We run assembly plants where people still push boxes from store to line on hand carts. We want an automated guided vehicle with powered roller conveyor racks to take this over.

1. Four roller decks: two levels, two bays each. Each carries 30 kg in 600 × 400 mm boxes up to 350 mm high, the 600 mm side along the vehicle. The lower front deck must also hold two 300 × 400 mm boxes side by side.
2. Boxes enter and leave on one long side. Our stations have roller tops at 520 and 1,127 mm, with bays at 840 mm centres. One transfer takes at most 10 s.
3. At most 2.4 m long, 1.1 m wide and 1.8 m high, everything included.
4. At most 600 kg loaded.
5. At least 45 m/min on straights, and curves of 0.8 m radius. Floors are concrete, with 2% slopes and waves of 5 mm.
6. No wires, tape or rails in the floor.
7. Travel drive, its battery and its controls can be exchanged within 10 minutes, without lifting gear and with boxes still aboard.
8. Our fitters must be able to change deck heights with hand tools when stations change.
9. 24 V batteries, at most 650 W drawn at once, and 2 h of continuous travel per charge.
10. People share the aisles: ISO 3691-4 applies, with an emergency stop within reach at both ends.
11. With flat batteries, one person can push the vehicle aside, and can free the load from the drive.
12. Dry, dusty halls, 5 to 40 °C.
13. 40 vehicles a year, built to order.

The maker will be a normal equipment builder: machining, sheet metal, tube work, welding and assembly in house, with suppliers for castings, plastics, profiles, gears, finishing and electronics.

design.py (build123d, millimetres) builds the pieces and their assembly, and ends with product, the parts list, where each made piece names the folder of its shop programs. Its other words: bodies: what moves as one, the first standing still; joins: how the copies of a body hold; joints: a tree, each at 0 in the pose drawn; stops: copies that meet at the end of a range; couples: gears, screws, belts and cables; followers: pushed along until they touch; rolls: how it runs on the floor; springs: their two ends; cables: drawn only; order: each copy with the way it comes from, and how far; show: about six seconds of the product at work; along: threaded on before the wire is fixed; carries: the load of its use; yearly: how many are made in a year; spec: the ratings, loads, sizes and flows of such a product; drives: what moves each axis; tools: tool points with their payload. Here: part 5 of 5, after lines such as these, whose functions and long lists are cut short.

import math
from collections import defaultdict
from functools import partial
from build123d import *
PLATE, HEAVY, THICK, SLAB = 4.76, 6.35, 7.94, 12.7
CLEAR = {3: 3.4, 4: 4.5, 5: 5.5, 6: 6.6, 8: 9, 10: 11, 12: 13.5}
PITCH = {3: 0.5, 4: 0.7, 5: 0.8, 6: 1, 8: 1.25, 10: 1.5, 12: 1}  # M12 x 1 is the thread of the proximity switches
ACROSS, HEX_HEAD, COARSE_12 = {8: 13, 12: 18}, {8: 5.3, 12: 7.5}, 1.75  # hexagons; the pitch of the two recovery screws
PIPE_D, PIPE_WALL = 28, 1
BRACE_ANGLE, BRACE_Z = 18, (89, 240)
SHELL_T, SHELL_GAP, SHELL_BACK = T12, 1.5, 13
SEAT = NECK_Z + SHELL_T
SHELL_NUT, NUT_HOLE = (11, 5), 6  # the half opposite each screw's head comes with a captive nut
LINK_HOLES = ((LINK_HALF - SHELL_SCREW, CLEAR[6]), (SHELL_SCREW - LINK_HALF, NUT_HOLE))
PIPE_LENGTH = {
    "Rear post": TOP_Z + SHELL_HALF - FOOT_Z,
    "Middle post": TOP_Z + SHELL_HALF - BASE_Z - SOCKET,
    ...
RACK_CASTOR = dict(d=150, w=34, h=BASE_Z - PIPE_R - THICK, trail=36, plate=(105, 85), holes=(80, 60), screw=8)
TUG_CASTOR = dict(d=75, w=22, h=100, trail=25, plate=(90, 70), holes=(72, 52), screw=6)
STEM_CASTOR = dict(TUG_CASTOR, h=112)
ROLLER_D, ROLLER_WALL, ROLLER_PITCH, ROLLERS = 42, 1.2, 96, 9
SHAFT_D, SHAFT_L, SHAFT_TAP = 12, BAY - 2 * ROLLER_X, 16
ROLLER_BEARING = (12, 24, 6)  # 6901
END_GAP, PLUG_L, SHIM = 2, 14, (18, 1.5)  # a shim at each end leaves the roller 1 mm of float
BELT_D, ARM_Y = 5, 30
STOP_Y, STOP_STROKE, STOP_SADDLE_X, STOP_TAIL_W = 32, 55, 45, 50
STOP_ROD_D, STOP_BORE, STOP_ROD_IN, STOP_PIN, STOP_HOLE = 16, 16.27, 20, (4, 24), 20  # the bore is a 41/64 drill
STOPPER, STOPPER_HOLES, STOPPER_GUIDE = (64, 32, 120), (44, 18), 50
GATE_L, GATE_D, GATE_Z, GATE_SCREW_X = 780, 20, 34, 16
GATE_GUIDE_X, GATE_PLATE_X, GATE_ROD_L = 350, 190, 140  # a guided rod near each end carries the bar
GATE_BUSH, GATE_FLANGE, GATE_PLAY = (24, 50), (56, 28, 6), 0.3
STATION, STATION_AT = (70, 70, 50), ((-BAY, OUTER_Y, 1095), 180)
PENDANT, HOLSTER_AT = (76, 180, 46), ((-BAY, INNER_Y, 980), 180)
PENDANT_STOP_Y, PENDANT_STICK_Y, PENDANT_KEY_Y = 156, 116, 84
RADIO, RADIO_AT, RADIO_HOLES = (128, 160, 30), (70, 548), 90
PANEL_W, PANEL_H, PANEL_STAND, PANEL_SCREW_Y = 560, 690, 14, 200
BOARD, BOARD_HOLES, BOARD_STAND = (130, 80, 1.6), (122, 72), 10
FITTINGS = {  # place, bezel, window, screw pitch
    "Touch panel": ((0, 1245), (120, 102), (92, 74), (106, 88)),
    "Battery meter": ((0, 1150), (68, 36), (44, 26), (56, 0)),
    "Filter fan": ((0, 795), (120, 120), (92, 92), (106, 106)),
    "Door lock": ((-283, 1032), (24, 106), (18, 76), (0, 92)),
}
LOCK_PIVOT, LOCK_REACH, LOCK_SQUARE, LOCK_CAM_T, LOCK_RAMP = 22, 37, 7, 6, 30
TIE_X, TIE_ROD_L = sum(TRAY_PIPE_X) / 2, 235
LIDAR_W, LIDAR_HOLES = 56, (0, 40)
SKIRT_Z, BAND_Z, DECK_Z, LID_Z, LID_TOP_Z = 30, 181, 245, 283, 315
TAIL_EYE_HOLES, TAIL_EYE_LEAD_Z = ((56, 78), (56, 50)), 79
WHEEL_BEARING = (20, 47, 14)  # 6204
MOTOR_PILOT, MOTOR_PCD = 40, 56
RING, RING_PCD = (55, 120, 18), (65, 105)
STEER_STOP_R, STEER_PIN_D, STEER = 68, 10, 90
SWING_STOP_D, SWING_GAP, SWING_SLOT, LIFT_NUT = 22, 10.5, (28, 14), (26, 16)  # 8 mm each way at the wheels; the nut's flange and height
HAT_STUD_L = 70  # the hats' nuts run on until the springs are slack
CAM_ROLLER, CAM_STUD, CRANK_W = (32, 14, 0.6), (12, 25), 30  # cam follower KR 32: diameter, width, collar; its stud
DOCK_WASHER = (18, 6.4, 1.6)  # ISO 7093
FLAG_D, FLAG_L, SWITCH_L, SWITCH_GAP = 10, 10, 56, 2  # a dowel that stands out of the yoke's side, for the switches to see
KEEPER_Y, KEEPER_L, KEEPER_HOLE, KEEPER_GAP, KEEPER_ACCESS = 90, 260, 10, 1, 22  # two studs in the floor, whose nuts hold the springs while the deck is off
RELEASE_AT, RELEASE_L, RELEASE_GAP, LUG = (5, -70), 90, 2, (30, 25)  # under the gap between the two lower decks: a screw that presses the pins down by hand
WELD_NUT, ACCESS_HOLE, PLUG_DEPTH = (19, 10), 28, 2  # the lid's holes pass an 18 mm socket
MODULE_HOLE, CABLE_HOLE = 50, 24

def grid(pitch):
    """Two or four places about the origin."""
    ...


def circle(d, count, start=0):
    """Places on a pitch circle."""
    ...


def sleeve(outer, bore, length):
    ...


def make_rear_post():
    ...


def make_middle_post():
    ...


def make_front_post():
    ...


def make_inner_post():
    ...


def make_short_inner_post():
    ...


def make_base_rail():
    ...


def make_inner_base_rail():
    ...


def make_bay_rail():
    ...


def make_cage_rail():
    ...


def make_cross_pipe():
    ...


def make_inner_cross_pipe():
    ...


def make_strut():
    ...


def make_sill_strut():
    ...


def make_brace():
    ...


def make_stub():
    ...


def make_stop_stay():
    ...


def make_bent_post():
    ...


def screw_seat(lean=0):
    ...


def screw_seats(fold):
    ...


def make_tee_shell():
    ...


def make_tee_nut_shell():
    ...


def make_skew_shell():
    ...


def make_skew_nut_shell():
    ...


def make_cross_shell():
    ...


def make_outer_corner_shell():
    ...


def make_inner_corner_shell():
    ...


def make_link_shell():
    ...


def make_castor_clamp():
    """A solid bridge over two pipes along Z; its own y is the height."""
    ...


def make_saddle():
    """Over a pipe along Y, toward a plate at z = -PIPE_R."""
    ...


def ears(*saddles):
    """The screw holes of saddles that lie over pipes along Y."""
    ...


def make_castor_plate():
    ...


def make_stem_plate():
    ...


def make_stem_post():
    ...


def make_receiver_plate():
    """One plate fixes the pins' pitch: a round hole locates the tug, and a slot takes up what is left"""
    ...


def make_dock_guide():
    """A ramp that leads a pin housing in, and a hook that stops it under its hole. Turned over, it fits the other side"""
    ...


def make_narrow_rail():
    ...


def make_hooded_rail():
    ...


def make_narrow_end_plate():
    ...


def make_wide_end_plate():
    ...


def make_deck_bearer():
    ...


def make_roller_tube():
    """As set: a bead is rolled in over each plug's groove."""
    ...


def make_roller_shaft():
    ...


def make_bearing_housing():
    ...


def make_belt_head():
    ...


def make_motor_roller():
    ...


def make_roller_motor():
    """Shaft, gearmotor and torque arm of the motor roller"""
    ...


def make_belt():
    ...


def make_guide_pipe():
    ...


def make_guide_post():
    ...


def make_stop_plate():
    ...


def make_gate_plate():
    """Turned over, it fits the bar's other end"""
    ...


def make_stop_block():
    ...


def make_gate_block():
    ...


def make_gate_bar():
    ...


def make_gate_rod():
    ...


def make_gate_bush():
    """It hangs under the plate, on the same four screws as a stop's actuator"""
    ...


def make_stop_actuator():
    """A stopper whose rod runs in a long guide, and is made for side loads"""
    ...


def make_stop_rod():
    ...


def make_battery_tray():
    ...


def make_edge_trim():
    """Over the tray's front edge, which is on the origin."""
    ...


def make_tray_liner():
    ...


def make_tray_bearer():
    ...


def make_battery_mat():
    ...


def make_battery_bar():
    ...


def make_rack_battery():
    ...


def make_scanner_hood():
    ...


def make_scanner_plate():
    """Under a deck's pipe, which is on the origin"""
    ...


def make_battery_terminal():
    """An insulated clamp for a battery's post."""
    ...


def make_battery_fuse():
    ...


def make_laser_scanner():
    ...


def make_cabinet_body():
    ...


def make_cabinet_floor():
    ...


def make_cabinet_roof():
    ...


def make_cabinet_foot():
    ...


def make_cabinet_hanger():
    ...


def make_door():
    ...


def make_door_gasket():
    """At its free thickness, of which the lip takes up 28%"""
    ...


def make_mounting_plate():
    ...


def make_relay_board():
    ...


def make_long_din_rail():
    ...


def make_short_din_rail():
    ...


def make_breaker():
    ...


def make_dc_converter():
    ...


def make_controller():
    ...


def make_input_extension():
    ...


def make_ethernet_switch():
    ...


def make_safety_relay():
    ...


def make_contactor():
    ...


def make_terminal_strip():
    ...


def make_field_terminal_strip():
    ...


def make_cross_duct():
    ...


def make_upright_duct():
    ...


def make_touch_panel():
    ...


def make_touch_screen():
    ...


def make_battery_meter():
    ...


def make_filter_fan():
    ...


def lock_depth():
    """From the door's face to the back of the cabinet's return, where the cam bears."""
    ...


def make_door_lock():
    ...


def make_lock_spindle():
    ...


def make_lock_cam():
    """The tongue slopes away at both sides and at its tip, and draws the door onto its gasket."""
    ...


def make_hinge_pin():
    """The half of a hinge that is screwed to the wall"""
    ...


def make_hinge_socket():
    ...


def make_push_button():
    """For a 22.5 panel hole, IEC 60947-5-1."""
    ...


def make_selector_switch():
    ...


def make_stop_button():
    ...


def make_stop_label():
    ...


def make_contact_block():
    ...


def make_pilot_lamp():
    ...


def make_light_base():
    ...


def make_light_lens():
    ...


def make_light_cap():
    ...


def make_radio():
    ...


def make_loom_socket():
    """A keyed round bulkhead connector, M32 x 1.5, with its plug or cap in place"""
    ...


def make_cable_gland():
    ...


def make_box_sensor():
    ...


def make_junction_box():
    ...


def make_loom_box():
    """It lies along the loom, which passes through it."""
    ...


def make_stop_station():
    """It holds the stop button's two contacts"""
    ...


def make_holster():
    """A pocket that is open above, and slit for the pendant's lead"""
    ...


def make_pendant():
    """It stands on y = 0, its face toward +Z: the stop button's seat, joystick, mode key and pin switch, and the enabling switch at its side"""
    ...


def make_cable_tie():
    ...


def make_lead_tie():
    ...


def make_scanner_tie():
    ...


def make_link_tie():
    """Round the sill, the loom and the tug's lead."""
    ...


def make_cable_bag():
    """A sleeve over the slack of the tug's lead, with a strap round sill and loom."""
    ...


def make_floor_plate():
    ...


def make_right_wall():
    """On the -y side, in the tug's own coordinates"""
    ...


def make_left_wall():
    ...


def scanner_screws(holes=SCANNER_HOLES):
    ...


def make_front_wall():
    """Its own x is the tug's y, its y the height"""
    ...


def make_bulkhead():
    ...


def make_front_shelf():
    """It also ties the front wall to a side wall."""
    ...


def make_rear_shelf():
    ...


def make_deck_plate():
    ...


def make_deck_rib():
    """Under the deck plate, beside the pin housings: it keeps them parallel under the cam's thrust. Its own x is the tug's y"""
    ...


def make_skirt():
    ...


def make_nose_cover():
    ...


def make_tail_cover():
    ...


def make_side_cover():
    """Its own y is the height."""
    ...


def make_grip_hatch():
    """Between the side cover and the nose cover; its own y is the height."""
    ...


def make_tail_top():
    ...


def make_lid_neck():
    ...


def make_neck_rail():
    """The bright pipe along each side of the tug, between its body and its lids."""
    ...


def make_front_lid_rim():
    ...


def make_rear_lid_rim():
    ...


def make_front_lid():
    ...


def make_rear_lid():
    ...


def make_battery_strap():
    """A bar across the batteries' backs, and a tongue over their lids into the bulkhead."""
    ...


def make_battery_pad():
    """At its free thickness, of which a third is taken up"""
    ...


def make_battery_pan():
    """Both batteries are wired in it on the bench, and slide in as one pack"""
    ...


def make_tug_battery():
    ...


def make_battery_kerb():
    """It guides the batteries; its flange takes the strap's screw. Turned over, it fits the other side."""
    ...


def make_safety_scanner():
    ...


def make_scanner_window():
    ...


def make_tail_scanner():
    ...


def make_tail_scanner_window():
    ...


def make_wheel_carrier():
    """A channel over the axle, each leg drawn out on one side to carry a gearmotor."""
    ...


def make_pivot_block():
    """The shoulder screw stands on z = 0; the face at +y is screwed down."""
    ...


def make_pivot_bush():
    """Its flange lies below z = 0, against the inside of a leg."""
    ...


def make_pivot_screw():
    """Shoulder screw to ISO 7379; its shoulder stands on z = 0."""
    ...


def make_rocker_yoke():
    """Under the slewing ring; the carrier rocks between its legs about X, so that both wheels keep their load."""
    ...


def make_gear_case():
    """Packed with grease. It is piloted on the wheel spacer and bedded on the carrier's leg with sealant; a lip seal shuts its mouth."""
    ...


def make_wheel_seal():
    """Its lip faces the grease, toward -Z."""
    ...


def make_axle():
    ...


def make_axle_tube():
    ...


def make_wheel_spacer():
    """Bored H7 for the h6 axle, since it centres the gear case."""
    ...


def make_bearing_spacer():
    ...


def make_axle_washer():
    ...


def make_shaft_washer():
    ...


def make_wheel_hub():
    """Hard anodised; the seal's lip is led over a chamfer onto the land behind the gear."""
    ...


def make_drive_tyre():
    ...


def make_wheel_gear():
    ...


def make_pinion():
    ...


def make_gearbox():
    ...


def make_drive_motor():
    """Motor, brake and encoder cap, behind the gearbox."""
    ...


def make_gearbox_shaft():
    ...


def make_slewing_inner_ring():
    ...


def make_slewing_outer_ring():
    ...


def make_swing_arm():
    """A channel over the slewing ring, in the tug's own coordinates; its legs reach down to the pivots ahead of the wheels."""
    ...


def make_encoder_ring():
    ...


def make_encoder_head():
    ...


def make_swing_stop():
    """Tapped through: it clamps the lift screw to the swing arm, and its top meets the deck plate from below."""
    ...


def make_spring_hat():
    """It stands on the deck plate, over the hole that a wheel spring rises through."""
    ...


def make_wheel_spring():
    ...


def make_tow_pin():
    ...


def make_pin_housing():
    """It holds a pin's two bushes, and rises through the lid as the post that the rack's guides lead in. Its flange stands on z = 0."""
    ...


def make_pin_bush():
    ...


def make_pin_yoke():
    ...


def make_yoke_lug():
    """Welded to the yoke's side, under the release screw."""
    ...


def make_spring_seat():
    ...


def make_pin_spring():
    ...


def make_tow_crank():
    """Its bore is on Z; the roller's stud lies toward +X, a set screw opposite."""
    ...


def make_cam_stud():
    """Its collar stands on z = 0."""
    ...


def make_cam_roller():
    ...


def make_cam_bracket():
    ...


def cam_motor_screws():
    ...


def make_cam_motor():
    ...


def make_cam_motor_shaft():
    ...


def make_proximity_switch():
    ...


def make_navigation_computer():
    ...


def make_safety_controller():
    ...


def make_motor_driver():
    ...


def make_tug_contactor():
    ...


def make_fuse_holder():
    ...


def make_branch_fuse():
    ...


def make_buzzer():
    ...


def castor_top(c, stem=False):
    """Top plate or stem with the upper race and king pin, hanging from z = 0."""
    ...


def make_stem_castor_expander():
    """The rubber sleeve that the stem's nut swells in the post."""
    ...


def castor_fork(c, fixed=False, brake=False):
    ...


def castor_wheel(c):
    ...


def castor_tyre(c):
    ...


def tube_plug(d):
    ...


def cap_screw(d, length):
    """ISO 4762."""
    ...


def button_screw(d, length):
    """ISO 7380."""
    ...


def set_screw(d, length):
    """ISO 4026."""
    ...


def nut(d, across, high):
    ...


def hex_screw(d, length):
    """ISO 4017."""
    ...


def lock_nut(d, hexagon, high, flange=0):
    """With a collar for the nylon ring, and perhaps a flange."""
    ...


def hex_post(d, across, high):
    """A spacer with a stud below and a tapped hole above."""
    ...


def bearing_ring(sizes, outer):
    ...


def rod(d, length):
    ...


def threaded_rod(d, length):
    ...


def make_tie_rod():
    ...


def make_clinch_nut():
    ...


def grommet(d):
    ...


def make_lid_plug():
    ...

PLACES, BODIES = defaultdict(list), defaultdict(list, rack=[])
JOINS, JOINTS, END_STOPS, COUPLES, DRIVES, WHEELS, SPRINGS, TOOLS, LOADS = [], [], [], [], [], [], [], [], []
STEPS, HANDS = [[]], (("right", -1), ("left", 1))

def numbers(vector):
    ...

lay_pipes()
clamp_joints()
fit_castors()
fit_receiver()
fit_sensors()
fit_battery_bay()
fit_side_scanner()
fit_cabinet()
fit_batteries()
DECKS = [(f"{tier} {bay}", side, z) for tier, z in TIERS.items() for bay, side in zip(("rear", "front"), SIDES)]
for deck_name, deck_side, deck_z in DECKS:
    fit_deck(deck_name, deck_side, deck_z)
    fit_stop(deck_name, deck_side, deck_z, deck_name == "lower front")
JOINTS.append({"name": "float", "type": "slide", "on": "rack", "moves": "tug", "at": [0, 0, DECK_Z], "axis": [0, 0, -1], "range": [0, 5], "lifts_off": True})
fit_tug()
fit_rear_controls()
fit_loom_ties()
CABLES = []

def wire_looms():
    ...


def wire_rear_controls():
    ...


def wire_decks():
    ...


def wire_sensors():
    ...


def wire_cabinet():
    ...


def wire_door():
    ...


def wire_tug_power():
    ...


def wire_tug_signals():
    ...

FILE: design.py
# Supply rails
#   Rack, 24 V 20 A: two 60 Ah batteries, 30 A fuse on the plus post, glands, charge socket, 2-pole breaker. From it the DC converter
#   (24 V 4 A: controller, safety relay, Ethernet switch, panel, stack light, radio, fan, sensors, two scanners) and, through both
#   contactors in series and a 4 A fuse terminal each, the four motor rollers and the cabinet's relay board. A sixth fuse terminal,
#   behind the breaker but ahead of the contactors, feeds the battery meter on the door.
#   Tug, 24 V 40 A: two 35 Ah batteries, 40 A fuse on the plus post, 6 mm2 leads to the pack's plug, which is its isolator, and on to the
#   fuse block and charge socket. Through a 6 A fuse and the switch in the tail, on 1 mm2: navigation computer and safety controller, with
#   scanners, pendant, encoder and buzzer. Through both contactors, on 6 mm2: the motor drivers, and the 6 A branch fuse of the tug's relay board.
# Drives
#   Motor rollers (3.5 A peak) have their driver and brake inside. Five cores of 0.5 mm2 (24 V, 0 V, run, direction, fault) and a
#   five-pole 4 A plug lead to a junction box, and on by loom to the field terminal strip.
#   Box stops (0.7 A peak): one reversing relay each on the cabinet's relay board, field terminal strip, loom, junction box, five-core lead.
#   Wheel motors (18 A peak), with encoders and brakes: a motor driver each, 7 mm hybrid lead through the slewing ring.
#   Each driver is set to draw at most 10 A, and to give at most 16.5 N m at its wheel.
#   Tow cam (3 A): between A1 and A2 of the tug's relay board, braked while both relays agree.
# Poles
#   Each loom, 26 of 37: two rollers 10, two stops 10, four sensors 6. The tug's lead, 17 of 19: stop circuit out 4 and back 4, the rack's
#   two scanners' protective outputs 5, Ethernet 4. The field terminal strip, 69 of 80: both looms 52, the tug's lead 13, scanner supplies 4.
# Inputs and outputs
#   Controller, 21 of 24 inputs: 8 box sensors, 8 stop switches, 4 roller faults, the safety relay's state; 16 outputs: 4 stop relays,
#   8 for the rollers, 3 lights, the lamp. Input extension, 17 of 24: the door's 14 selectors and 3 buttons. Travel is allowed only with
#   all stops up and all open edges clear. The controller stays powered through a stop and holds the relays' inputs, so no stop moves at the reset.
#   Ethernet switch: controller, touch panel, radio, cage scanner, and the navigation computer, which matches that scanner's view to its
#   map, counts wheel and steering encoders between scans, and sounds the buzzer.
#   Pins: the cam runs up to the crank's switch and down to the lower flag switch. Coupled means the crank at its top and the flag before
#   the upper switch: pins that stand 8 mm higher (no rack) or lower (not in their holes) fail that.
# Stop circuit, two channels throughout
#   Door button, rear button and, from the tug's safety controller over the tug's lead, the pendant's button lie in series on the safety
#   relay. It drops both rack contactors and signals back to the safety controller, which switches off both drivers' torque and drops
#   both tug contactors: each button stops all drives. Both sides reset only if their mirror contacts have closed. Brakes close without power.
#   The scanners stop travel only, so that rollers and box stops work on while someone stands at the door. Two on the nose and one on the
#   tail scan at z = 100; the cage scanner looks over the braces and castors at the front corners; the side scanner, at z = 980, watches
#   both flanks and the rear posts' swing. In a turn the safety controller heeds all five, and holds the fastest corner to 0.3 m/s.
# Docking
#   The pendant's lead goes to the safety controller, which passes joystick and pin switch on to the navigation computer. With its key at
#   Alone, the tug's lead may be unplugged: the tug then creeps at 0.1 m/s and moves its pins, only while the enabling switch is held in its
#   middle place by someone who stands beside the lane. The rack's drives stay off, and its front castors are braked until the tug is coupled.
# Without power
#   Both front castors are braked first, and let off only while someone pushes.
#   An 18 mm socket goes down between the lower rollers and through the two plugged holes in the rear lid. The lift nut, run down 21 mm,
#   lifts the driven wheels 8 mm, and the vehicle is pushed on its castors. The release screw, run down to its head, draws both pins,
#   and the rack rolls forward off the tug. Before the deck plate is lifted, the hats are let off and the keepers' nuts run down on the yoke.
wire_looms()
wire_rear_controls()
wire_decks()
wire_sensors()
wire_cabinet()
wire_door()
wire_tug_power()
wire_tug_signals()


# ---------------------------------------------------------------- what is made, and what is bought
def made(material, finish, *names, **words):
    return {name: {"folder": name.lower().replace(" ", "_"), "material": material, "finish": finish, **words} for name in names}


def bought(what, finish, material, grams, *threads):
    return {"bought": what, "finish": finish, "material": material, "grams": grams, **({"threads": list(threads)} if threads else {})}


def thread(d, a, b, male=False, pitch=None):
    return {"male": male, "d": d, "pitch": pitch or PITCH[d], "from": numbers(a), "to": numbers(b)}


def taps(d, places, z0, z1):
    return [thread(d, (x, y, z0), (x, y, z1)) for x, y in places]


def neck(d, length, pitch=1.5):
    return thread(d, (0, 0, 0), (0, 0, -length), True, pitch)


def ring_nut(d, high, pitch=1.5):
    return thread(d, (0, 0, 0), (0, 0, high), False, pitch)


def castor_parts(kind, what, grams):
    finishes = {"top": "zinc steel", "stem": "zinc steel", "fork": "zinc steel", "wheel": "zinc steel", "tyre": "#6f6f7c rubber", "expander": "black rubber"}
    return {f"{kind} {part}": bought(what, finishes[part], finishes[part].split()[-1], g) for part, g in grams.items()}


def fitting(name, what, finish, grams):
    """Its threads are brass inserts."""
    return {name: bought(what, finish, "ABS", grams, *taps(4, grid(FITTINGS[name][3]), 0, 5))}


def shell(what, grams, *nuts):
    """Half of a catalogue joint; nuts gives the seats of its captive nuts."""
    threads = [thread(6, *[(seat * Pos(0, 0, z)).position for z in (-SHELL_T, SHELL_NUT[1])]) for seat in nuts]
    return bought(f"joint clamp for 28 mm rack pipe, {what}", "nickel", "steel", grams, *threads)


GREY, YELLOW, BLACK = "#c9c9cc paint", "#f5c400 paint", "#17181a paint"
SCREW_STANDARDS = {"Screw": "ISO4762", "Button": "ISO7380", "Set": "ISO4026", "Hex": "ISO4017"}
STACK_LIGHT, HMI = "LED stack light 24 V 3 W, three tiers, 40 mm", "touch panel 4.3 inch 24 V 5 W"
GEARMOTOR = "brushless gear motor 24 V 200 W, planetary 10:1, with brake and encoder"
ROLLER, ACTUATOR = "motor roller 42 mm 24 V 40 W with planetary gear, brake and built-in driver, five-core lead", "electric linear actuator 24 V 15 W, stopper type, 55 mm stroke, guided 16 mm rod, with end switches and position signals"
FOLLOWER, TAIL_EYE = "needle cam follower KR 32, sealed", "compact safety laser scanner 24 V 6 W, 270 degrees"
WORM, SLEWING, SCANNER = "worm gear motor 24 V 60 W 12 rpm, 25 N m", "crossed roller slewing ring 55 x 120 x 18, sealed", "safety laser scanner 24 V 8 W"
PIECES = {
    **made("stainless steel 304", "stainless steel", *PIPE_LENGTH, "Bent post", "Guide pipe", "Gate bar", "Gate rod", "Neck rail"),
    **made("stainless steel 304", "stainless steel", "Roller tube", set=True),
    **made("steel DC01", "zinc steel", "Saddle", "Battery tray", "Mounting plate", "Shaft washer", "Battery strap", "Battery pan", "Spring hat"),
    **made("mild steel S235", "zinc steel", "Castor plate", "Stem plate", "Stem post", "Receiver plate", "Deck bearer", "Stop plate", "Gate plate", "Tray bearer", "Scanner hood", "Scanner plate"),
    **made("mild steel S235", "zinc steel", "Wheel carrier", "Rocker yoke", "Swing arm", "Pivot block", "Swing stop", "Axle tube", "Wheel spacer", "Bearing spacer", "Axle washer"),
    **made("mild steel S235", "zinc steel", "Pin yoke", "Yoke lug", "Pin housing", "Cam bracket", "Tow crank"),
    **made("aluminium 6063-T6", "#1b1c1f anodised aluminium", "Narrow rail", "Hooded rail"),
    **made("aluminium 6061-T6", "aluminium", "Castor clamp", "Guide post", "Gate block", "Spring seat"),
    **made("aluminium 6061-T6", "#5a5c58 anodised aluminium", "Wheel hub"),
    **made("steel DC01", BLACK, "Narrow end plate", "Wide end plate", "Skirt", "Tail cover", "Tail top", "Lid neck"),
    **made("steel DC01", YELLOW, "Nose cover", "Side cover", "Grip hatch", "Front lid", "Rear lid", "Front lid rim", "Rear lid rim"),
    **made("steel DC01", GREY, "Cabinet body", "Cabinet floor", "Cabinet roof", "Door"),
    **made("mild steel S235", GREY, "Cabinet foot", "Cabinet hanger"),
    **made("mild steel S235", BLACK, "Floor plate", "Right wall", "Left wall", "Front wall", "Bulkhead", "Front shelf", "Rear shelf", "Deck plate", "Deck rib", "Battery kerb", "Battery bar"),
    **made("steel C45", "steel", "Roller shaft", "Tow pin"),
    **made("hardened shaft steel", "steel", "Axle"),
    **made("alloy steel 42CrMo4", "blackened steel", "Pinion", "Wheel gear"),
    **made("spring steel", "blackened steel", "Wheel spring", "Pin spring"),
    **made("acetal (POM)", "black plastic", "Bearing housing", "Belt head"),
    **made("acetal (POM)", "white plastic", "Dock guide"),
    **made("PA12", "dark grey plastic", "Gear case"),
    **made("acetal (POM)", "#1238a8 plastic", "Stop block"),
    **made("rubber", "black rubber", "Battery mat"),
    **made("foam", "black foam", "Door gasket", "Battery pad"),
    **made("FR4", "green", "Relay board"),
    **{name: {"bought": f"{SCREW_STANDARDS[name.split()[0]]} {name.split()[-1]}", "finish": "zinc steel"} for name in PLACES if "crew M" in name},
    "Tee shell": shell("tee, plain half", 88),
    "Tee nut shell": shell("tee, half with nut", 91, screw_seat()),
    "Skew shell": shell("slanted tee, plain half", 94),
    "Skew nut shell": shell("slanted tee, half with nut", 97, screw_seat(-BRACE_ANGLE)),
    "Cross shell": shell("half of a cross", 154, screw_seats(0)[1]),
    "Outer corner shell": shell("corner, outer half", 171),
    "Inner corner shell": shell("corner, inner half with nuts", 136, *screw_seats(-45)),
    "Link shell": shell("half of a parallel link", 119, Pos(LINK_HOLES[1][0], 0, SEAT)),
    "Nut M6": {"bought": "ISO4032 M6"},
    "Nut M8": {"bought": "ISO4032 M8"},
    "Nut M10": {"bought": "ISO4032 M10"},
    "Lock nut M8": {"bought": "ISO7040 M8"},
    "Lift nut": bought("flanged lock nut DIN 6926 M12", "zinc steel", "steel", 24, ring_nut(12, LIFT_NUT[1], COARSE_12)),
    "Weld nut": bought("self-locking weld nut M12", "steel", "steel", 15, ring_nut(12, WELD_NUT[1], COARSE_12)),
    "Keeper stud": {"bought": f"ROD M8x{KEEPER_L}"},
    "Switch nut": {"bought": "ISO4035 M12x1"},
    "Stud nut": {"bought": "ISO4035 M12x1.5"},
    "Tie rod": {"bought": f"ROD M6x{TIE_ROD_L}"},
    "Dowel 10x20": {"bought": "ISO2338 10x20"},
    "Clinch nut M4": {"bought": "CLINCH M4"},
    **{f"Roller bearing {ring} ring": {"bought": "BEARING 6901"} for ring in ("inner", "outer")},
    **{f"Wheel bearing {ring} ring": {"bought": "BEARING 6204"} for ring in ("inner", "outer")},
    "Roller shim": bought("shim ring DIN 988 12 x 18 x 1.5", "steel", "steel", 1.7),
    "Spring pin": bought("spring pin ISO 8752 4 x 24", "blackened steel", "spring steel", 1.5),
    "Gate bush": bought("flanged linear plain bush 16 x 24 x 50, aluminium with polymer liner", "aluminium", "aluminium", 50, *taps(5, grid(STOPPER_HOLES), 0, -GATE_FLANGE[2])),
    "Wheel seal": bought("rotary shaft lip seal 90 x 110 x 8, rubber-covered", "black rubber", "rubber NBR", 45),
    "Pivot bush": bought("flanged plain bush 12 x 16 x 8, sintered bronze", "bronze", "sintered bronze", 7),
    "Pin bush": bought("wrapped plain bush 25 x 28 x 30, steel with PTFE lining", "steel", "steel", 28),
    "Pivot screw": bought("shoulder screw ISO 7379 12 x 10, M10", "blackened steel", "steel", 34, neck(10, 16)),
    "Cam stud": bought(FOLLOWER, "steel", "steel", 48, thread(12, (0, 0, -SLAB), (0, 0, -CAM_STUD[1]), True, 1.5)),
    "Cam roller": bought(FOLLOWER, "steel", "steel", 62),
    "Pipe plug": bought("tube plug for 28 x 1 pipe", "#b9b6b0 plastic", "TPE", 4),
    "Gate plug": bought("tube plug for 20 x 1 pipe", "#b0281e plastic", "TPE", 2),
    "Panel spacer": bought("spacer sleeve 12 x 6.6 x 14", "zinc steel", "steel", 7),
    "Board post": bought("hexagon spacer M3 x 10, male and female", "brass", "brass", 2, *taps(3, [(0, 0)], BOARD_STAND, BOARD_STAND - 6), neck(3, 4, PITCH[3])),
    "Lid post": bought("hexagon spacer M5 x 70, male and female", "zinc steel", "steel", 45, *taps(5, [(0, 0)], 70, 60), neck(5, 6, PITCH[5])),
    **castor_parts("Castor", "swivel castor 150 mm, 200 kg", dict(top=380, fork=650, wheel=520, tyre=300)),
    **castor_parts("Braked castor", "swivel castor 150 mm, 200 kg, with foot brake on wheel and swivel, pedal within 130 mm of the pivot", dict(top=380, fork=770, wheel=520, tyre=300)),
    **castor_parts("Stem castor", "swivel castor 75 mm with expanding stem", dict(stem=130, expander=18, fork=150, wheel=90, tyre=45)),
    **castor_parts("Tug castor", "swivel castor 75 mm, 80 kg", dict(top=220, fork=140, wheel=90, tyre=45)),
    **castor_parts("Fixed castor", "fixed castor 75 mm, 80 kg", dict(fork=300, wheel=90, tyre=45)),
    "Motor roller": bought(ROLLER, "stainless steel", "steel", 1150),
    "Roller motor": bought(ROLLER, "steel", "steel", 1500, *taps(6, [(0, 0), (ARM_Y, 0)], 0, SHAFT_TAP), *taps(6, [(0, 0)], SHAFT_L, SHAFT_L - SHAFT_TAP)),
    "Belt": bought("endless round belt 5 x 277, polyurethane", "#c8a040 rubber", "TPU", 6.5),  # stretched by a tenth
    "Stop actuator": bought(ACTUATOR, "aluminium", "aluminium", 480, *taps(5, grid(STOPPER_HOLES), 0, -10)),
    "Stop rod": bought(ACTUATOR, "steel", "hardened steel", 220),
    "Rack battery": bought("sealed lead battery 12 V 60 Ah", "#8aa4e4 plastic", "PP", 19000),
    "Battery terminal": bought("insulated battery terminal clamp", "black plastic", "PA6 V0", 45),
    "Battery fuse": bought("insulated battery terminal clamp with 30 A fuse", "black plastic", "PA6 V0", 70),
    "Tug battery fuse": bought("insulated battery terminal clamp with 40 A fuse", "black plastic", "PA6 V0", 70),
    "Tug battery": bought("sealed lead battery 12 V 35 Ah", "dark grey plastic", "ABS", 11000),
    "Laser scanner": bought("safety laser scanner 24 V 4 W, 270 degrees, with data output for navigation", "black plastic", "PC", 250, *taps(4, grid(LIDAR_HOLES), 0, -8)),
    "Safety scanner": bought(SCANNER, "#e0a800 paint", "aluminium", 1000, *taps(5, scanner_screws(), 0, 12)),
    "Scanner window": bought(SCANNER, "black plastic", "PC", 200),
    "Tail scanner": bought(TAIL_EYE, "#e0a800 paint", "aluminium", 650, *taps(5, scanner_screws(TAIL_EYE_HOLES), 0, 12)),
    "Tail scanner window": bought(TAIL_EYE, "black plastic", "PC", 150),
    "Stop station": bought("emergency stop enclosure 24 V 3 A, two positive-break contacts, on a die-cast pipe foot", "#f4cc30 plastic", "PC", 190, *taps(6, ears((0, 0)), 0, 7), thread(22, (0, 0, 7 + STATION[2]), (0, 0, STATION[2] - 11), pitch=1.5)),
    "Holster": bought("pendant holster on a die-cast pipe foot", "dark grey plastic", "PA6", 130, *taps(6, ears((0, 0)), 0, 7)),
    "Pendant": bought("hand pendant 24 V 1 W with stop contacts, three-position enabling switch, mode key, joystick, pin switch and 5 m coiled lead", "dark grey plastic", "PC-ABS", 550, thread(22, *[(0, PENDANT_STOP_Y, PENDANT[2] - z) for z in (0, 18)], pitch=1.5)),
    "Box sensor": bought("photoelectric sensor 24 V 1 W on a die-cast pipe foot", "#9a9aa6 plastic", "PBT-GF30", 90, *taps(6, ears((0, 0)), 0, 7)),
    "Junction box": bought("passive junction box, eight five-pole 4 A M12 ports with plugs, every pole wired out, on a die-cast pipe foot", "#c4c6d2 plastic", "PBT-GF30", 300, *taps(6, ears((0, 0)), 0, 7)),
    "Loom box": bought("passive junction box, four five-pole 4 A M12 ports with plugs, every pole wired out, two glands, on a die-cast pipe foot", "#c4c6d2 plastic", "PBT-GF30", 260, *taps(6, ears((0, 0)), 0, 7)),
    "Long DIN rail": bought("DIN rail 35 x 7.5 x 440", "zinc steel", "steel", 150),
    "Short DIN rail": bought("DIN rail 35 x 7.5 x 270", "zinc steel", "steel", 90),
    "Breaker": bought("circuit breaker 2 pole 20 A DC with rail clip", "white plastic", "PA6 V0", 240),
    "DC converter": bought("DC converter 24 V to 24 V 100 W with rail clip", "aluminium", "aluminium", 550),
    "Controller": bought("programmable controller 24 V 12 W, 24 inputs and 16 outputs, with rail clip", "#34353b plastic", "PC-ABS V0", 700),
    "Input extension": bought("controller extension 24 V 2 W, 24 inputs, with rail clip", "#34353b plastic", "PC-ABS V0", 190),
    "Ethernet switch": bought("Ethernet switch 24 V 3 W, five ports, with rail clip", "#2c3440 plastic", "PC-ABS V0", 150),
    "Field terminal strip": bought("terminal strip 80 way on two levels, with rail clip", "grey plastic", "PA6 V0", 520),
    "Terminal strip": bought("terminal strip 16 way with six 4 A fuse terminals and rail clip", "grey plastic", "PA6 V0", 200),
    "Contactor": bought("DC contactor 24 V 25 A with mirror contact and rail clip", "dark grey plastic", "PA6 V0", 380),
    "Safety relay": bought("two-channel safety relay 24 V 2 W with rail clip", "#f0c800 plastic", "PA6 V0", 190),
    "Cross duct": bought("slotted wiring duct 36 x 60 x 464 with cover, self-adhesive", "#9c9aa4 plastic", "PVC", 210),
    "Upright duct": bought("slotted wiring duct 36 x 60 x 476 with cover, self-adhesive", "#9c9aa4 plastic", "PVC", 215),
    **fitting("Touch panel", HMI, "#b4b6c6 plastic", 320),
    "Touch screen": bought(HMI, "#5c5e70 plastic", "glass", 30),
    **fitting("Battery meter", "battery meter 24 V 0.5 W", "black plastic", 60),
    **fitting("Filter fan", "filter fan 24 V 3 W", "#3e4552 plastic", 300),
    **fitting("Door lock", "flush quarter-turn cabinet lock with detents", "chrome", 150),
    "Lock spindle": bought("flush quarter-turn cabinet lock with detents", "chrome", "zinc", 20, *taps(4, [(0, 0)], 0.2 - LOCK_CAM_T - lock_depth(), 12 - LOCK_CAM_T - lock_depth())),
    "Lock cam": bought("ramped cam for a cabinet lock, 37 mm", "zinc steel", "zinc", 22),
    "Edge trim": bought("rubber edge trim 5 x 16, self-adhesive", "black rubber", "rubber", 50),
    "Tray liner": bought("foam strip 5 x 15 x 500, self-adhesive", "black foam", "foam", 5),
    "Lock washer": {"bought": "ISO7089 M4"},
    "Dock washer": bought("large washer ISO 7093 M6", "zinc steel", "steel", 2.8),
    "Cable tie": {**bought("cable tie 5 x 200", "black plastic", "PA6", 1.3), "flexible": True},
    "Lead tie": {**bought("cable tie 5 x 160", "black plastic", "PA6", 1), "flexible": True},
    "Scanner tie": {**bought("cable tie 5 x 160", "black plastic", "PA6", 1), "flexible": True},
    "Link tie": {**bought("cable tie 5 x 250", "black plastic", "PA6", 1.6), "flexible": True},
    "Cable bag": {**bought("cable sleeve with a hook-and-loop strap", "#c4cadc plastic", "PVC", 55), "flexible": True},

    "Hinge pin": bought("cabinet hinge 72 mm", GREY, "steel", 38),
    "Hinge socket": bought("cabinet hinge 72 mm", GREY, "steel", 32),
    "Selector switch": bought("selector switch head 22 mm", "black plastic", "PA6", 22, neck(22, 18)),
    **{f"{name} button": bought(f"{name.lower()} push button head 22 mm", f"{shade} plastic", "PA6", 18, neck(22, 18)) for name, shade in (("Green", "#2fb070"), ("Red", "#d8283c"), ("Yellow", "#e8b030"))},
    "Stop button": bought("emergency stop head 40 mm", "#ee1830 plastic", "PA6", 40, neck(22, 17)),
    "Stop label": bought("emergency stop legend plate 60 mm", "#f4cc30 plastic", "ABS", 3),
    "Contact block": bought("contact block 24 V 3 A with fixing collar", "dark grey plastic", "PA6 V0", 28, ring_nut(22, 18)),
    "Stop contact block": bought("contact block 24 V 3 A, two positive-break contacts, with fixing collar", "dark grey plastic", "PA6 V0", 36, ring_nut(22, 18)),
    "Pilot lamp": bought("LED pilot lamp 8 mm 24 V", "dark grey plastic", "PC", 5, neck(8, 22, 0.75)),
    "Lamp nut": bought("panel nut M8 x 0.75", "brass", "brass", 1.3, ring_nut(8, 3, 0.75)),
    "Light base": bought(STACK_LIGHT, "white plastic", "ABS", 90, neck(22, 16)),
    **{f"{name} lens": bought(STACK_LIGHT, f"{shade} plastic", "PC", 30) for name, shade in (("Green", "#10b884"), ("Amber", "#f89c10"), ("Red", "#d8102c"))},
    "Light cap": bought(STACK_LIGHT, "white plastic", "ABS", 10),
    "Light nut": bought("panel nut M22 x 1.5", "black plastic", "PA6", 3, ring_nut(22, 6)),
    "Radio": bought("wireless LAN client 24 V 5 W", "#dfe2f2 plastic", "ABS", 400, *taps(4, grid((0, RADIO_HOLES)), 0, 8)),
    "Loom socket": bought("round bulkhead connector M32, 37 poles of 5 A, with keyed plug", "black plastic", "PA6", 70, neck(32, 18)),
    "Link socket": bought("round bulkhead connector M32, 19 poles, four of them screened for Ethernet, with keyed plug", "black plastic", "PA6", 70, neck(32, 18)),
    "Pendant socket": bought("round bulkhead connector M32, 19 poles, with keyed plug", "black plastic", "PA6", 65, neck(32, 18)),
    "Charge socket": bought("round bulkhead connector M32, 2 poles 24 V 40 A, with screw cap", "black plastic", "PA6", 60, neck(32, 18)),
    "Battery socket": bought("round bulkhead connector M32, 2 poles 24 V 40 A, with keyed plug", "black plastic", "PA6", 80, neck(32, 18)),
    "Socket nut": bought("lock nut M32 x 1.5", "black plastic", "PA6", 5, ring_nut(32, 6)),
    "Cable gland": bought("cable gland M20 x 1.5", "black plastic", "PA6", 12, neck(20, 12)),
    "Gland nut": bought("lock nut M20 x 1.5", "black plastic", "PA6", 3, ring_nut(20, 6)),
    "Large grommet": bought("rubber grommet 50 mm", "black rubber", "rubber", 6),
    "Small grommet": bought("rubber grommet 24 mm", "black rubber", "rubber", 3),
    "Lid plug": bought("rubber blanking grommet 28 mm", "black rubber", "rubber", 4),
    "Gearbox": bought(GEARMOTOR, "aluminium", "steel", 950, *taps(5, circle(MOTOR_PCD, 4, 45), 0, -12)),
    "Drive motor": bought(GEARMOTOR, "black paint", "aluminium", 1500),
    "Gearbox shaft": bought(GEARMOTOR, "steel", "steel", 130, *taps(5, [(0, 0)], 34.5, 22.5)),
    "Drive tyre": bought("press-on polyurethane tyre 150 x 40 x 110", "#b8502c rubber", "TPU", 650),
    "Slewing inner ring": bought(SLEWING, "steel", "steel", 380, *taps(5, circle(RING_PCD[0], 4, 45), 0, 12)),
    "Slewing outer ring": bought(SLEWING, "steel", "steel", 700, *taps(5, circle(RING_PCD[1], 4, 45), RING[2], RING[2] - 12)),
    "Encoder ring": bought("magnetic encoder ring 60 mm on a hub", "aluminium", "aluminium", 100),
    "Encoder head": bought("magnetic encoder read head 24 V 1 W", "black plastic", "PBT-GF30", 25),
    "Cam motor": bought(WORM, "dark grey paint", "aluminium", 1400, *taps(6, cam_motor_screws(), 0, -12)),
    "Cam motor shaft": bought(WORM, "steel", "steel", 130),
    "Proximity switch": bought("inductive proximity switch M12 24 V, 4 mm range", "nickel", "brass", 25, thread(12, (0, 0, 0), (0, 0, 6 - SWITCH_L), True)),
    "Navigation computer": bought("fanless navigation computer 24 V 25 W", "aluminium", "aluminium", 1000),
    "Safety controller": bought("safety controller 24 V 6 W, PL e, with five scanner inputs, relay outputs and speed monitor", "#f0c800 plastic", "PC-ABS V0", 350),
    "Motor driver": bought("brushless motor driver 24 V 25 A peak, with brake output, inrush limiter and safe torque off", "#2c3440 paint", "aluminium", 350),
    "Tug contactor": bought("DC contactor 24 V 60 A, two poles, with mirror contact", "black plastic", "PA6 V0", 300),
    "Fuse holder": bought("fuse block with terminals, 30 A for the charger and 6 A for the controls", "black plastic", "PA6 V0", 60),
    "Branch fuse": bought("blade fuse 6 A in a holder", "black plastic", "PA6 V0", 20),
    "Buzzer": bought("buzzer 24 V 1 W", "black plastic", "ABS", 30),
}


def copies(name, shape):
    return [place * shape for place in PLACES[name]]


if __name__ == "__main__":
    assembly = Compound(children=[
        *copies("Rear post", make_rear_post()),  # Rear post
        *copies("Front post", make_front_post()),  # Front post
        *copies("Bent post", make_bent_post()),  # Bent post
        *copies("Base rail", make_base_rail()),  # Base rail
        *copies("Middle post", make_middle_post()),  # Middle post
        *copies("Bay rail", make_bay_rail()),  # Bay rail
        *copies("Strut", make_strut()),  # Strut
        *copies("Cage rail", make_cage_rail()),  # Cage rail
        *copies("Brace", make_brace()),  # Brace
        *copies("Cross pipe", make_cross_pipe()),  # Cross pipe
        *copies("Inner base rail", make_inner_base_rail()),  # Inner base rail
        *copies("Inner post", make_inner_post()),  # Inner post
        *copies("Short inner post", make_short_inner_post()),  # Short inner post
        *copies("Sill strut", make_sill_strut()),  # Sill strut
        *copies("Inner cross pipe", make_inner_cross_pipe()),  # Inner cross pipe
        *copies("Stop stay", make_stop_stay()),  # Stop stay
        *copies("Stub", make_stub()),  # Stub
        *copies("Pipe plug", tube_plug(PIPE_D)),  # Pipe plug
        *copies("Outer corner shell", make_outer_corner_shell()),  # Outer corner shell
        *copies("Inner corner shell", make_inner_corner_shell()),  # Inner corner shell
        *copies("Cross shell", make_cross_shell()),  # Cross shell
        *copies("Tee shell", make_tee_shell()),  # Tee shell
        *copies("Tee nut shell", make_tee_nut_shell()),  # Tee nut shell
        *copies("Skew shell", make_skew_shell()),  # Skew shell
        *copies("Skew nut shell", make_skew_nut_shell()),  # Skew nut shell
        *copies("Link shell", make_link_shell()),  # Link shell
        *copies("Castor plate", make_castor_plate()),  # Castor plate
        *copies("Castor clamp", make_castor_clamp()),  # Castor clamp
        *copies("Castor top", castor_top(RACK_CASTOR)),  # Castor top
        *copies("Castor fork", castor_fork(RACK_CASTOR)),  # Castor fork
        *copies("Castor wheel", castor_wheel(RACK_CASTOR)),  # Castor wheel
        *copies("Castor tyre", castor_tyre(RACK_CASTOR)),  # Castor tyre
        *copies("Braked castor top", castor_top(RACK_CASTOR)),  # Braked castor top
        *copies("Braked castor fork", castor_fork(RACK_CASTOR, brake=True)),  # Braked castor fork
        *copies("Braked castor wheel", castor_wheel(RACK_CASTOR)),  # Braked castor wheel
        *copies("Braked castor tyre", castor_tyre(RACK_CASTOR)),  # Braked castor tyre
        *copies("Stem plate", make_stem_plate()),  # Stem plate
        *copies("Stem post", make_stem_post()),  # Stem post
        *copies("Stem castor stem", castor_top(STEM_CASTOR, stem=True)),  # Stem castor stem
        *copies("Stem castor fork", castor_fork(STEM_CASTOR)),  # Stem castor fork
        *copies("Stem castor wheel", castor_wheel(STEM_CASTOR)),  # Stem castor wheel
        *copies("Stem castor tyre", castor_tyre(STEM_CASTOR)),  # Stem castor tyre
        *copies("Stem castor expander", make_stem_castor_expander()),  # Stem castor expander
        *copies("Receiver plate", make_receiver_plate()),  # Receiver plate
        *copies("Dock guide", make_dock_guide()),  # Dock guide
        *copies("Dock washer", sleeve(*DOCK_WASHER)),  # Dock washer
        *copies("Saddle", make_saddle()),  # Saddle
        *copies("Box sensor", make_box_sensor()),  # Box sensor
        *copies("Loom box", make_loom_box()),  # Loom box
        *copies("Junction box", make_junction_box()),  # Junction box
        *copies("Stop station", make_stop_station()),  # Stop station
        *copies("Holster", make_holster()),  # Holster
        *copies("Pendant", make_pendant()),  # Pendant
        *copies("Battery tray", make_battery_tray()),  # Battery tray
        *copies("Tray bearer", make_tray_bearer()),  # Tray bearer
        *copies("Battery mat", make_battery_mat()),  # Battery mat
        *copies("Edge trim", make_edge_trim()),  # Edge trim
        *copies("Tray liner", make_tray_liner()),  # Tray liner
        *copies("Scanner hood", make_scanner_hood()),  # Scanner hood
        *copies("Scanner plate", make_scanner_plate()),  # Scanner plate
        *copies("Laser scanner", make_laser_scanner()),  # Laser scanner
        *copies("Cabinet body", make_cabinet_body()),  # Cabinet body
        *copies("Cabinet floor", make_cabinet_floor()),  # Cabinet floor
        *copies("Cabinet roof", make_cabinet_roof()),  # Cabinet roof
        *copies("Cabinet foot", make_cabinet_foot()),  # Cabinet foot
        *copies("Cabinet hanger", make_cabinet_hanger()),  # Cabinet hanger
        *copies("Clinch nut M4", make_clinch_nut()),  # Clinch nut M4
        *copies("Loom socket", make_loom_socket()),  # Loom socket
        *copies("Link socket", make_loom_socket()),  # Link socket
        *copies("Pendant socket", make_loom_socket()),  # Pendant socket
        *copies("Socket nut", nut(32, 38, 6)),  # Socket nut
        *copies("Cable gland", make_cable_gland()),  # Cable gland
        *copies("Gland nut", nut(20, 26, 6)),  # Gland nut
        *copies("Charge socket", make_loom_socket()),  # Charge socket
        *copies("Green lens", make_light_lens()),  # Green lens
        *copies("Amber lens", make_light_lens()),  # Amber lens
        *copies("Red lens", make_light_lens()),  # Red lens
        *copies("Light cap", make_light_cap()),  # Light cap
        *copies("Light base", make_light_base()),  # Light base
        *copies("Light nut", nut(22, 27, 6)),  # Light nut
        *copies("Radio", make_radio()),  # Radio
        *copies("Panel spacer", sleeve(12, CLEAR[6], PANEL_STAND)),  # Panel spacer
        *copies("Mounting plate", make_mounting_plate()),  # Mounting plate
        *copies("Long DIN rail", make_long_din_rail()),  # Long DIN rail
        *copies("Short DIN rail", make_short_din_rail()),  # Short DIN rail
        *copies("Breaker", make_breaker()),  # Breaker
        *copies("DC converter", make_dc_converter()),  # DC converter
        *copies("Controller", make_controller()),  # Controller
        *copies("Input extension", make_input_extension()),  # Input extension
        *copies("Ethernet switch", make_ethernet_switch()),  # Ethernet switch
        *copies("Terminal strip", make_terminal_strip()),  # Terminal strip
        *copies("Field terminal strip", make_field_terminal_strip()),  # Field terminal strip
        *copies("Contactor", make_contactor()),  # Contactor
        *copies("Safety relay", make_safety_relay()),  # Safety relay
        *copies("Board post", hex_post(3, 5.5, BOARD_STAND)),  # Board post
        *copies("Relay board", make_relay_board()),  # Relay board
        *copies("Cross duct", make_cross_duct()),  # Cross duct
        *copies("Upright duct", make_upright_duct()),  # Upright duct
        *copies("Door", make_door()),  # Door
        *copies("Hinge pin", make_hinge_pin()),  # Hinge pin
        *copies("Hinge socket", make_hinge_socket()),  # Hinge socket
        *copies("Door gasket", make_door_gasket()),  # Door gasket
        *copies("Selector switch", make_selector_switch()),  # Selector switch
        *copies("Green button", make_push_button()),  # Green button
        *copies("Red button", make_push_button()),  # Red button
        *copies("Yellow button", make_push_button()),  # Yellow button
        *copies("Stop label", make_stop_label()),  # Stop label
        *copies("Stop button", make_stop_button()),  # Stop button
        *copies("Contact block", make_contact_block()),  # Contact block
        *copies("Stop contact block", make_contact_block()),  # Stop contact block
        *copies("Pilot lamp", make_pilot_lamp()),  # Pilot lamp
        *copies("Lamp nut", nut(8, 11, 3)),  # Lamp nut
        *copies("Touch panel", make_touch_panel()),  # Touch panel
        *copies("Touch screen", make_touch_screen()),  # Touch screen
        *copies("Battery meter", make_battery_meter()),  # Battery meter
        *copies("Filter fan", make_filter_fan()),  # Filter fan
        *copies("Door lock", make_door_lock()),  # Door lock
        *copies("Lock spindle", make_lock_spindle()),  # Lock spindle
        *copies("Lock cam", make_lock_cam()),  # Lock cam
        *copies("Lock washer", sleeve(9, 4.3, 0.8)),  # Lock washer
        *copies("Rack battery", make_rack_battery()),  # Rack battery
        *copies("Tie rod", make_tie_rod()),  # Tie rod
        *copies("Battery bar", make_battery_bar()),  # Battery bar
        *copies("Nut M6", nut(6, 10, 5.2)),  # Nut M6
        *copies("Battery fuse", make_battery_fuse()),  # Battery fuse
        *copies("Battery terminal", make_battery_terminal()),  # Battery terminal
        *copies("Roller motor", make_roller_motor()),  # Roller motor
        *copies("Motor roller", make_motor_roller()),  # Motor roller
        *copies("Roller tube", make_roller_tube()),  # Roller tube
        *copies("Bearing housing", make_bearing_housing()),  # Bearing housing
        *copies("Belt head", make_belt_head()),  # Belt head
        *copies("Roller bearing outer ring", bearing_ring(ROLLER_BEARING, outer=True)),  # Roller bearing outer ring
        *copies("Roller bearing inner ring", bearing_ring(ROLLER_BEARING, outer=False)),  # Roller bearing inner ring
        *copies("Roller shaft", make_roller_shaft()),  # Roller shaft
        *copies("Roller shim", sleeve(SHIM[0], SHAFT_D + 0.1, SHIM[1])),  # Roller shim
        *copies("Belt", make_belt()),  # Belt
        *copies("Narrow rail", make_narrow_rail()),  # Narrow rail
        *copies("Narrow end plate", make_narrow_end_plate()),  # Narrow end plate
        *copies("Hooded rail", make_hooded_rail()),  # Hooded rail
        *copies("Wide end plate", make_wide_end_plate()),  # Wide end plate
        *copies("Deck bearer", make_deck_bearer()),  # Deck bearer
        *copies("Guide post", make_guide_post()),  # Guide post
        *copies("Guide pipe", make_guide_pipe()),  # Guide pipe
        *copies("Stop plate", make_stop_plate()),  # Stop plate
        *copies("Gate plate", make_gate_plate()),  # Gate plate
        *copies("Stop actuator", make_stop_actuator()),  # Stop actuator
        *copies("Stop rod", make_stop_rod()),  # Stop rod
        *copies("Stop block", make_stop_block()),  # Stop block
        *copies("Spring pin", sleeve(STOP_PIN[0], 2.4, STOP_PIN[1])),  # Spring pin
        *copies("Gate block", make_gate_block()),  # Gate block
        *copies("Gate bush", make_gate_bush()),  # Gate bush
        *copies("Gate rod", make_gate_rod()),  # Gate rod
        *copies("Gate bar", make_gate_bar()),  # Gate bar
        *copies("Gate plug", tube_plug(GATE_D)),  # Gate plug
        *copies("Floor plate", make_floor_plate()),  # Floor plate
        *copies("Bulkhead", make_bulkhead()),  # Bulkhead
        *copies("Right wall", make_right_wall()),  # Right wall
        *copies("Front shelf", make_front_shelf()),  # Front shelf
        *copies("Rear shelf", make_rear_shelf()),  # Rear shelf
        *copies("Left wall", make_left_wall()),  # Left wall
        *copies("Battery kerb", make_battery_kerb()),  # Battery kerb
        *copies("Front wall", make_front_wall()),  # Front wall
        *copies("Tug castor top", castor_top(TUG_CASTOR)),  # Tug castor top
        *copies("Tug castor fork", castor_fork(TUG_CASTOR)),  # Tug castor fork
        *copies("Tug castor wheel", castor_wheel(TUG_CASTOR)),  # Tug castor wheel
        *copies("Tug castor tyre", castor_tyre(TUG_CASTOR)),  # Tug castor tyre
        *copies("Fixed castor fork", castor_fork(TUG_CASTOR, fixed=True)),  # Fixed castor fork
        *copies("Fixed castor wheel", castor_wheel(TUG_CASTOR)),  # Fixed castor wheel
        *copies("Fixed castor tyre", castor_tyre(TUG_CASTOR)),  # Fixed castor tyre
        *copies("Skirt", make_skirt()),  # Skirt
        *copies("Nose cover", make_nose_cover()),  # Nose cover
        *copies("Safety scanner", make_safety_scanner()),  # Safety scanner
        *copies("Scanner window", make_scanner_window()),  # Scanner window
        *copies("Tail scanner", make_tail_scanner()),  # Tail scanner
        *copies("Tail scanner window", make_tail_scanner_window()),  # Tail scanner window
        *copies("Spring seat", make_spring_seat()),  # Spring seat
        *copies("Nut M10", nut(10, 16, 8.4)),  # Nut M10
        *copies("Nut M8", nut(8, ACROSS[8], 6.8)),  # Nut M8
        *copies("Lock nut M8", lock_nut(8, 6.8, 9.2)),  # Lock nut M8
        *copies("Pin spring", make_pin_spring()),  # Pin spring
        *copies("Deck plate", make_deck_plate()),  # Deck plate
        *copies("Deck rib", make_deck_rib()),  # Deck rib
        *copies("Lid neck", make_lid_neck()),  # Lid neck
        *copies("Large grommet", grommet(MODULE_HOLE)),  # Large grommet
        *copies("Small grommet", grommet(CABLE_HOLE)),  # Small grommet
        *copies("Battery socket", make_loom_socket()),  # Battery socket
        *copies("Pin housing", make_pin_housing()),  # Pin housing
        *copies("Pin bush", make_pin_bush()),  # Pin bush
        *copies("Cam bracket", make_cam_bracket()),  # Cam bracket
        *copies("Cam motor", make_cam_motor()),  # Cam motor
        *copies("Cam motor shaft", make_cam_motor_shaft()),  # Cam motor shaft
        *copies("Proximity switch", make_proximity_switch()),  # Proximity switch
        *copies("Switch nut", nut(12, 18, 6)),  # Switch nut
        *copies("Tow crank", make_tow_crank()),  # Tow crank
        *copies("Cam stud", make_cam_stud()),  # Cam stud
        *copies("Cam roller", make_cam_roller()),  # Cam roller
        *copies("Stud nut", nut(12, 18, 6)),  # Stud nut
        *copies("Shaft washer", make_shaft_washer()),  # Shaft washer
        *copies("Pin yoke", make_pin_yoke()),  # Pin yoke
        *copies("Yoke lug", make_yoke_lug()),  # Yoke lug
        *copies("Keeper stud", threaded_rod(8, KEEPER_L)),  # Keeper stud
        *copies("Weld nut", nut(12, *WELD_NUT)),  # Weld nut
        *copies("Tow pin", make_tow_pin()),  # Tow pin
        *copies("Wheel carrier", make_wheel_carrier()),  # Wheel carrier
        *copies("Pivot block", make_pivot_block()),  # Pivot block
        *copies("Rocker yoke", make_rocker_yoke()),  # Rocker yoke
        *copies("Pivot bush", make_pivot_bush()),  # Pivot bush
        *copies("Pivot screw", make_pivot_screw()),  # Pivot screw
        *copies("Dowel 10x20", rod(STEER_PIN_D, 20)),  # Dowel 10x20
        *copies("Slewing inner ring", make_slewing_inner_ring()),  # Slewing inner ring
        *copies("Slewing outer ring", make_slewing_outer_ring()),  # Slewing outer ring
        *copies("Swing arm", make_swing_arm()),  # Swing arm
        *copies("Swing stop", make_swing_stop()),  # Swing stop
        *copies("Lift nut", lock_nut(12, 12, LIFT_NUT[1], LIFT_NUT[0])),  # Lift nut
        *copies("Encoder ring", make_encoder_ring()),  # Encoder ring
        *copies("Encoder head", make_encoder_head()),  # Encoder head
        *copies("Axle tube", make_axle_tube()),  # Axle tube
        *copies("Axle", make_axle()),  # Axle
        *copies("Gearbox", make_gearbox()),  # Gearbox
        *copies("Drive motor", make_drive_motor()),  # Drive motor
        *copies("Gearbox shaft", make_gearbox_shaft()),  # Gearbox shaft
        *copies("Pinion", make_pinion()),  # Pinion
        *copies("Gear case", make_gear_case()),  # Gear case
        *copies("Wheel seal", make_wheel_seal()),  # Wheel seal
        *copies("Wheel spacer", make_wheel_spacer()),  # Wheel spacer
        *copies("Wheel hub", make_wheel_hub()),  # Wheel hub
        *copies("Drive tyre", make_drive_tyre()),  # Drive tyre
        *copies("Wheel gear", make_wheel_gear()),  # Wheel gear
        *copies("Wheel bearing outer ring", bearing_ring(WHEEL_BEARING, outer=True)),  # Wheel bearing outer ring
        *copies("Wheel bearing inner ring", bearing_ring(WHEEL_BEARING, outer=False)),  # Wheel bearing inner ring
        *copies("Bearing spacer", make_bearing_spacer()),  # Bearing spacer
        *copies("Axle washer", make_axle_washer()),  # Axle washer
        *copies("Wheel spring", make_wheel_spring()),  # Wheel spring
        *copies("Spring hat", make_spring_hat()),  # Spring hat
        *copies("Navigation computer", make_navigation_computer()),  # Navigation computer
        *copies("Safety controller", make_safety_controller()),  # Safety controller
        *copies("Motor driver", make_motor_driver()),  # Motor driver
        *copies("Tug contactor", make_tug_contactor()),  # Tug contactor
        *copies("Fuse holder", make_fuse_holder()),  # Fuse holder
        *copies("Branch fuse", make_branch_fuse()),  # Branch fuse
        *copies("Buzzer", make_buzzer()),  # Buzzer
        *copies("Battery pan", make_battery_pan()),  # Battery pan
        *copies("Tug battery", make_tug_battery()),  # Tug battery
        *copies("Tug battery fuse", make_battery_fuse()),  # Tug battery fuse
        *copies("Battery strap", make_battery_strap()),  # Battery strap
        *copies("Battery pad", make_battery_pad()),  # Battery pad
        *copies("Tail cover", make_tail_cover()),  # Tail cover
        *copies("Tail top", make_tail_top()),  # Tail top
        *copies("Side cover", make_side_cover()),  # Side cover
        *copies("Grip hatch", make_grip_hatch()),  # Grip hatch
        *copies("Neck rail", make_neck_rail()),  # Neck rail
        *copies("Lid post", hex_post(5, 10, LID_TOP_Z - DECK_Z)),  # Lid post
        *copies("Rear lid", make_rear_lid()),  # Rear lid
        *copies("Rear lid rim", make_rear_lid_rim()),  # Rear lid rim
        *copies("Lid plug", make_lid_plug()),  # Lid plug
        *copies("Front lid", make_front_lid()),  # Front lid
        *copies("Front lid rim", make_front_lid_rim()),  # Front lid rim
        *copies("Cable tie", make_cable_tie()),  # Cable tie
        *copies("Lead tie", make_lead_tie()),  # Lead tie
        *copies("Scanner tie", make_scanner_tie()),  # Scanner tie
        *copies("Link tie", make_link_tie()),  # Link tie
        *copies("Cable bag", make_cable_bag()),  # Cable bag
        *copies("Button screw M3x6", button_screw(3, 6)),  # Button screw M3x6
        *copies("Button screw M4x6", button_screw(4, 6)),  # Button screw M4x6
        *copies("Button screw M4x8", button_screw(4, 8)),  # Button screw M4x8
        *copies("Button screw M4x10", button_screw(4, 10)),  # Button screw M4x10
        *copies("Button screw M4x12", button_screw(4, 12)),  # Button screw M4x12
        *copies("Button screw M5x8", button_screw(5, 8)),  # Button screw M5x8
        *copies("Button screw M5x12", button_screw(5, 12)),  # Button screw M5x12
        *copies("Button screw M5x16", button_screw(5, 16)),  # Button screw M5x16
        *copies("Button screw M5x30", button_screw(5, 30)),  # Button screw M5x30
        *copies("Button screw M6x10", button_screw(6, 10)),  # Button screw M6x10
        *copies("Button screw M6x16", button_screw(6, 16)),  # Button screw M6x16
        *copies("Screw M4x8", cap_screw(4, 8)),  # Screw M4x8
        *copies("Screw M4x12", cap_screw(4, 12)),  # Screw M4x12
        *copies("Screw M5x12", cap_screw(5, 12)),  # Screw M5x12
        *copies("Screw M5x16", cap_screw(5, 16)),  # Screw M5x16
        *copies("Screw M5x20", cap_screw(5, 20)),  # Screw M5x20
        *copies("Screw M6x8", cap_screw(6, 8)),  # Screw M6x8
        *copies("Screw M6x10", cap_screw(6, 10)),  # Screw M6x10
        *copies("Screw M6x16", cap_screw(6, 16)),  # Screw M6x16
        *copies("Screw M6x20", cap_screw(6, 20)),  # Screw M6x20
        *copies("Screw M6x25", cap_screw(6, 25)),  # Screw M6x25
        *copies("Screw M6x30", cap_screw(6, 30)),  # Screw M6x30
        *copies("Screw M6x40", cap_screw(6, 40)),  # Screw M6x40
        *copies("Screw M6x55", cap_screw(6, 55)),  # Screw M6x55
        *copies("Screw M8x12", cap_screw(8, 12)),  # Screw M8x12
        *copies("Screw M8x16", cap_screw(8, 16)),  # Screw M8x16
        *copies("Screw M10x16", cap_screw(10, 16)),  # Screw M10x16
        *copies("Screw M10x25", cap_screw(10, 25)),  # Screw M10x25
        *copies("Screw M10x60", cap_screw(10, 60)),  # Screw M10x60
        *copies("Set screw M5x8", set_screw(5, 8)),  # Set screw M5x8
        *copies("Hex screw M8x70", hex_screw(8, HAT_STUD_L)),  # Hex screw M8x70
        *copies("Hex screw M12x90", hex_screw(12, RELEASE_L)),  # Hex screw M12x90
    ])

STOPS, MOTOR_ROLLERS = [f"{name} stop" for name, _, _ in DECKS], [f"{name} roller {ROLLERS // 2 + 1}" for name, _, _ in DECKS]
product = {
    "name": "Pipe-frame guided vehicle with four roller decks",
    "yearly": 40,
    "pieces": PIECES,
    "bodies": dict(BODIES),
    "joins": JOINS,
    "joints": JOINTS,
    "stops": END_STOPS,
    "couples": COUPLES,
    "followers": [{"joint": "tow pins", "between": ["Pin yoke-1", "Cam roller-1"], "toward": 1}],
    "springs": SPRINGS,
    "drives": DRIVES,
    "tools": TOOLS,
    "rolls": {"along": [1, 0, 0], "wheels": WHEELS},
    "cables": CABLES,
    "order": STEPS[0],
    "show": [
        {"move": {"roll": 600}, "seconds": 1.5},
        {"move": {"steering": 35}, "seconds": 0.5},
        {"move": {"steering": 0}, "seconds": 0.5},
        {"move": dict.fromkeys(STOPS, -STOP_STROKE), "seconds": 0.7},
        {"move": dict.fromkeys(MOTOR_ROLLERS, -1080), "seconds": 1.6, "steady": True},
        {"move": dict.fromkeys(STOPS, 0), "seconds": 0.7},
        {"move": {"tow cam": 180}, "seconds": 1},
    ],
    "carries": LOADS,
    "spec": {
        "grams": 370000,
        "volts": 24,
        "watts": 650,
        "loads": [  # the drives' rated pull, the rollers' peak push, and a box that runs into its stop
            {"on": "Tow pin-1", "newtons": 400, "way": [-1, 0, 0]},
            {"on": "Gate bar-1", "newtons": 190, "way": [0, 1, 0]},
            {"on": "Gate bar-1", "newtons": 190, "way": [0, 1, 0], "at": numbers((PLACES["Gate bar"][0] * Pos(0, 0, GATE_GUIDE_X / 2)).position)},
            {"on": "Stop block-1", "newtons": 370, "way": [0, 1, 0]},
        ],
    },
}
